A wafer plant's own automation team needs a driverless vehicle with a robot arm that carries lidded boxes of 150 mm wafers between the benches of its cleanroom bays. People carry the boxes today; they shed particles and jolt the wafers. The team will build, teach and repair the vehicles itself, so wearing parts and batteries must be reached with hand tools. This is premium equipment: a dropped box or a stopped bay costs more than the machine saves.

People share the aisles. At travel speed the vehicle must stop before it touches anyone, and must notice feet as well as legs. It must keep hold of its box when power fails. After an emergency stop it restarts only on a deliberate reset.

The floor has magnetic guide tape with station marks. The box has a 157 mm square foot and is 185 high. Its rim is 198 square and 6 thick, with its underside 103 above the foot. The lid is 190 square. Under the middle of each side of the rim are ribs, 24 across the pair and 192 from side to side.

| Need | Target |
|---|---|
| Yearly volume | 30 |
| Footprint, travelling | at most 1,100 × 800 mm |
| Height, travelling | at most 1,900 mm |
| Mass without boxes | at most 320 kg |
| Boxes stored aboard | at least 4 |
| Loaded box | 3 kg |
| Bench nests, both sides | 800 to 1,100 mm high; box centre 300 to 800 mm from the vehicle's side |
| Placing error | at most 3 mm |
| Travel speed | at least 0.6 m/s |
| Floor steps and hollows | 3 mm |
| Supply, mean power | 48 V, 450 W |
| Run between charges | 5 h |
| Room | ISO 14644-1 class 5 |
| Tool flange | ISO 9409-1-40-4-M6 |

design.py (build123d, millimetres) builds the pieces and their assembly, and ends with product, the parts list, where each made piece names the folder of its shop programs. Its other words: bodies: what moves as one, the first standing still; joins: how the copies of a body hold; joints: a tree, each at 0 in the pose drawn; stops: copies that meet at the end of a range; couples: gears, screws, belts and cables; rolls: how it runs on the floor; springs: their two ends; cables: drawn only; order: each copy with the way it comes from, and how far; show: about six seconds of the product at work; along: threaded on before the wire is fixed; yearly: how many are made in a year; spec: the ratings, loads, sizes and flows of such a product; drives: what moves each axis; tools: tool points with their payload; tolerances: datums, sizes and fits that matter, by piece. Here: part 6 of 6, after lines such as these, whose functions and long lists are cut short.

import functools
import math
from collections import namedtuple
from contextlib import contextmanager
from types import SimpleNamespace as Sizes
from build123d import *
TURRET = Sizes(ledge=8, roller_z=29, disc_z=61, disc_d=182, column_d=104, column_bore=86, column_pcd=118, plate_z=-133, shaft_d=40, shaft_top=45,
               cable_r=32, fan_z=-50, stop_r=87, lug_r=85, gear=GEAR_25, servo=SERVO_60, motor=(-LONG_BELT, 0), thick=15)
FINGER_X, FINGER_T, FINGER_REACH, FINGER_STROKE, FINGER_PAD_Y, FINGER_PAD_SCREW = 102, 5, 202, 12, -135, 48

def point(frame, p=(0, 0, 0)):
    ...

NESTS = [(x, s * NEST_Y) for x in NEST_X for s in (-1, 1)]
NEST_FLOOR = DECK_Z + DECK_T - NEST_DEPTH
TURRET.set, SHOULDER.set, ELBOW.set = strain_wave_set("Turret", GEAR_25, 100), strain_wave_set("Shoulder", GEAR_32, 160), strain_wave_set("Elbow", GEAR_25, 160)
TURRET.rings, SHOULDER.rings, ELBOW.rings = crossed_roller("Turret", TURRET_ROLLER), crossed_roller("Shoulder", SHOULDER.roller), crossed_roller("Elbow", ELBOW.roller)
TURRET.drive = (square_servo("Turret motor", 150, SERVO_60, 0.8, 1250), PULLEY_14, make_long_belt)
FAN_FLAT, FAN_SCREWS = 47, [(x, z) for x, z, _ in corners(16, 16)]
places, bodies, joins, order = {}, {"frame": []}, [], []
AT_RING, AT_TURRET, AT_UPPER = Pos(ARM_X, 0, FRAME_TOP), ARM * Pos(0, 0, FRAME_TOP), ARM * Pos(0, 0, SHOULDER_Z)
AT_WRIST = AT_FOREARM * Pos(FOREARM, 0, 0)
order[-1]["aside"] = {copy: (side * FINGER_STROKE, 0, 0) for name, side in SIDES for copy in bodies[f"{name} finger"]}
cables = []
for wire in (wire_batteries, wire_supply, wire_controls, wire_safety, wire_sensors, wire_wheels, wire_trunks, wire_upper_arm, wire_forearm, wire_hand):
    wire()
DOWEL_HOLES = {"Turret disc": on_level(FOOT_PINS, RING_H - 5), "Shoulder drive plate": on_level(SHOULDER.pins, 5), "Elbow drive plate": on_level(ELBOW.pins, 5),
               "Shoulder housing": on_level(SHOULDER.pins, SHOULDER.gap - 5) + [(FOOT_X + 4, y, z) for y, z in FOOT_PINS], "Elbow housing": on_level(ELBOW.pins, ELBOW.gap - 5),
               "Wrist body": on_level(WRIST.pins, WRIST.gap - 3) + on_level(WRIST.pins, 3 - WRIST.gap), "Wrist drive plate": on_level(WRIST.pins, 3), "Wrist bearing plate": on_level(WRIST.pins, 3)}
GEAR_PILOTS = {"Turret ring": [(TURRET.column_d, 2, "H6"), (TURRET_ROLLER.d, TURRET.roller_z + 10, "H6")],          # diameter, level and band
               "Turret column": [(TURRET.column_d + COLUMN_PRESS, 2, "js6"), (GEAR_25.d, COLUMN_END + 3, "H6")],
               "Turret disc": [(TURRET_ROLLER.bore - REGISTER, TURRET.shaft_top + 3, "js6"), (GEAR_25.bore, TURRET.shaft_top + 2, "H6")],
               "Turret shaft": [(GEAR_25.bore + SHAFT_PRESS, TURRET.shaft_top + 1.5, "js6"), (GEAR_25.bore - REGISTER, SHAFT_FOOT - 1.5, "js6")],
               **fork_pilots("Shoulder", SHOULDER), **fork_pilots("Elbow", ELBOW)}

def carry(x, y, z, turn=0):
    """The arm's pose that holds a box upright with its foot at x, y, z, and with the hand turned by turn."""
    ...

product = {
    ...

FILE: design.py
    # Rails. 48 V, 60 A: four batteries in series, with a fuse of 100 A as their middle link and covers on their poles; battery plug, main fuse, isolator, two contactors in series,
    #   bus terminal; 16 mm2 cores. The precharge relay and its resistor lie in series across the second contactor: they charge the amplifiers, and that contactor then closes and the relay opens.
    #   If the bus isn't charged in 2 s, the safety controller opens all three. Behind the isolator and ahead of the contactors lie the charging socket (fuse 30 A) and two converters (fuse 10 A).
    #   24 V, 10 A: stop board, safety controller and scanners, brake rails, and the controllers' cards for sensors and lamp. 5 V, 10 A: controllers, vision unit, camera, radio.
    # Motors, each with its brake and encoder on its amplifier, which is set to the motor's peak and has a fused way of the bus terminal:
    #   amplifier 1: turret motor (9 A, fuse 5 A), by a cable of its own; 7 and 8: left and right wheel (14 A, fuses 10 A), a cable each with a bow at the subframe;
    #   2: shoulder (8 A rated, 14 A peak, fuse 10 A, 1.5 mm2); 3: elbow (4 A, 8 A, fuse 5 A, 0.75 mm2); 4 to 6: roll, bend and flange (1.1 A, 3 A, fuses 2 A, 0.25 mm2).
    #   2 to 6 run from the arm terminal through two trunks, coiled round the turret's shaft, to the shoulder's connector. Power trunk (9 mm, 25 cores): 15 phases, five brakes and their two returns,
    #   the hand motor's three phases. Signal trunk (7 mm, 22 cores): a pair for each of six serial encoders and for the camera, 24 V, 5 V and two returns, two box sensors, lamp, screen.
    #   From there: shoulder motor; 7 mm and 6 mm through trunnion, drum and tube to the elbow's connector and motor; 3 mm to the roll stator and 3 mm to its encoder and brake;
    #   6 mm (26 thin-walled cores) through the cable tube to the wrist's connector, and 4 mm each to the bend and flange motors. In each drum the cables lie in a slack loop.
    #   The joint boards make 5 V for the encoders out of 24 V by a switching regulator, and clamp their brakes at 33 V, so that they close fast.
    #   The encoders count whole turns without a battery. After a belt is changed, the axis is mastered with the hand on a gauge that stands in a deck nest.
    # Hand driver (24 V 2 A): hand motor, by the 5 mm cable over the mast. That cable also carries the camera (vision unit) and two box sensors (arm controller).
    # Arm controller: the bus of amplifiers 1 to 6, the pendant's data, and the lamp's two boards. Vehicle controller: the bus of 7 and 8, two guide sensors, eight sonars, the obstacle sensors'
    #   slow zones, five nest sensors, radio.
    # Safety controller: its outputs feed the first contactor and the hand driver, the second contactor, the precharge relay, and, apart for the arm's six amplifiers and the wheels' two,
    #   a brake rail and a pair of torque-off lines. It reads speed and position of all eight from their buses, and reports to both controllers. The stop board also feeds the suction fan.
    # Emergency stop: two chains, each from a test-pulse source of its own, so that a short between them or to 24 V trips, run over the stop board through the stop button, the pendant's stop button
    #   (or the socket's cap), four bumper switches and the charging socket's pilot. Open, they drop all outputs: all drives are cut, all brakes close, and the hand's lead screw holds the box.
    #   This stop ends only at the reset button, and only if the mirror contacts show both contactors and the precharge relay open.
    # Protective stop: the four obstacle sensors (510 above the floor) and two floor scanners (22 above it, under the skirt) have a cable each to the safety controller, which selects their fields.
    #   Anything in a field stops the arm or the wheels by torque off and brakes, with the contactors shut; work goes on by itself when the field has been clear for 2 s.
    #   Travel: only with the arm inside the bumper's outline and braked. From 0.7 m/s the vehicle stops in 245 mm, and the fields of both levels reach 400 mm ahead.
    #   Docking: the fields are drawn in to the bench, and the speed is watched at 0.05 m/s; the bumper then stops the vehicle in 11 of its 20 mm, with 200 N.
    #   Arm work: only with the wheels braked. The field reaches 3.1 m from the turret's axis, or to the taught benches and walls: 1.44 m of reach, 0.4 s at 1.6 m/s, and 1 m for a reaching arm (ISO 13855).
    #   Teach, by the mode key: the fields are off, the drives have torque only while the pendant's enabling switch is held, and tool and vehicle are watched at 250 mm/s.
    #   While the release button is held, 24 V from ahead of the safety controller opens the brakes that the key switch selects: the wheels', to push the vehicle, or one axis's.
    "cables": cables,
    "order": order,
    "show": [{"move": {"roll": 600}, "seconds": 1.2},
             {"move": carry(*NESTS[3], NEST_FLOOR + 40), "seconds": 0.6},
             {"move": carry(*NESTS[3], NEST_FLOOR + 0.5), "seconds": 0.4},
             {"move": {"grip": FINGER_STROKE}, "seconds": 0.4},
             {"move": {"grip": 0}, "seconds": 0.4},
             {"move": carry(*NESTS[3], NEST_FLOOR + 40), "seconds": 0.4},
             {"move": carry(NESTS[3][0], 400, NEST_FLOOR + 60), "seconds": 0.8},
             {"move": carry(0, 1050, 1100, 90), "seconds": 1.6},
             {"move": {**carry(-600, 450, 1350, 90), "forearm roll": 20}, "seconds": 1.2}],
    "tolerances": {name: {"features": [{"at": list(p), "position": 0.025} for p in DOWEL_HOLES.get(name, ())] + [{"at": [d / 2, 0, z], "size": band} for d, z, band in GEAR_PILOTS.get(name, ())]}
                   for name in DOWEL_HOLES | GEAR_PILOTS},
    "spec": {"size": [964, 726, 1702], "grams": 260000, "volts": 48, "watts": 450, "run_hours": 5,        # mass and power are estimates
             "flows": [{"of": "air", "in": point(AT_WRIST, (-115, 18, 12)), "out": point(AT_RING, (5, -FAN_FLAT - 30, TURRET.fan_z))}]},
}
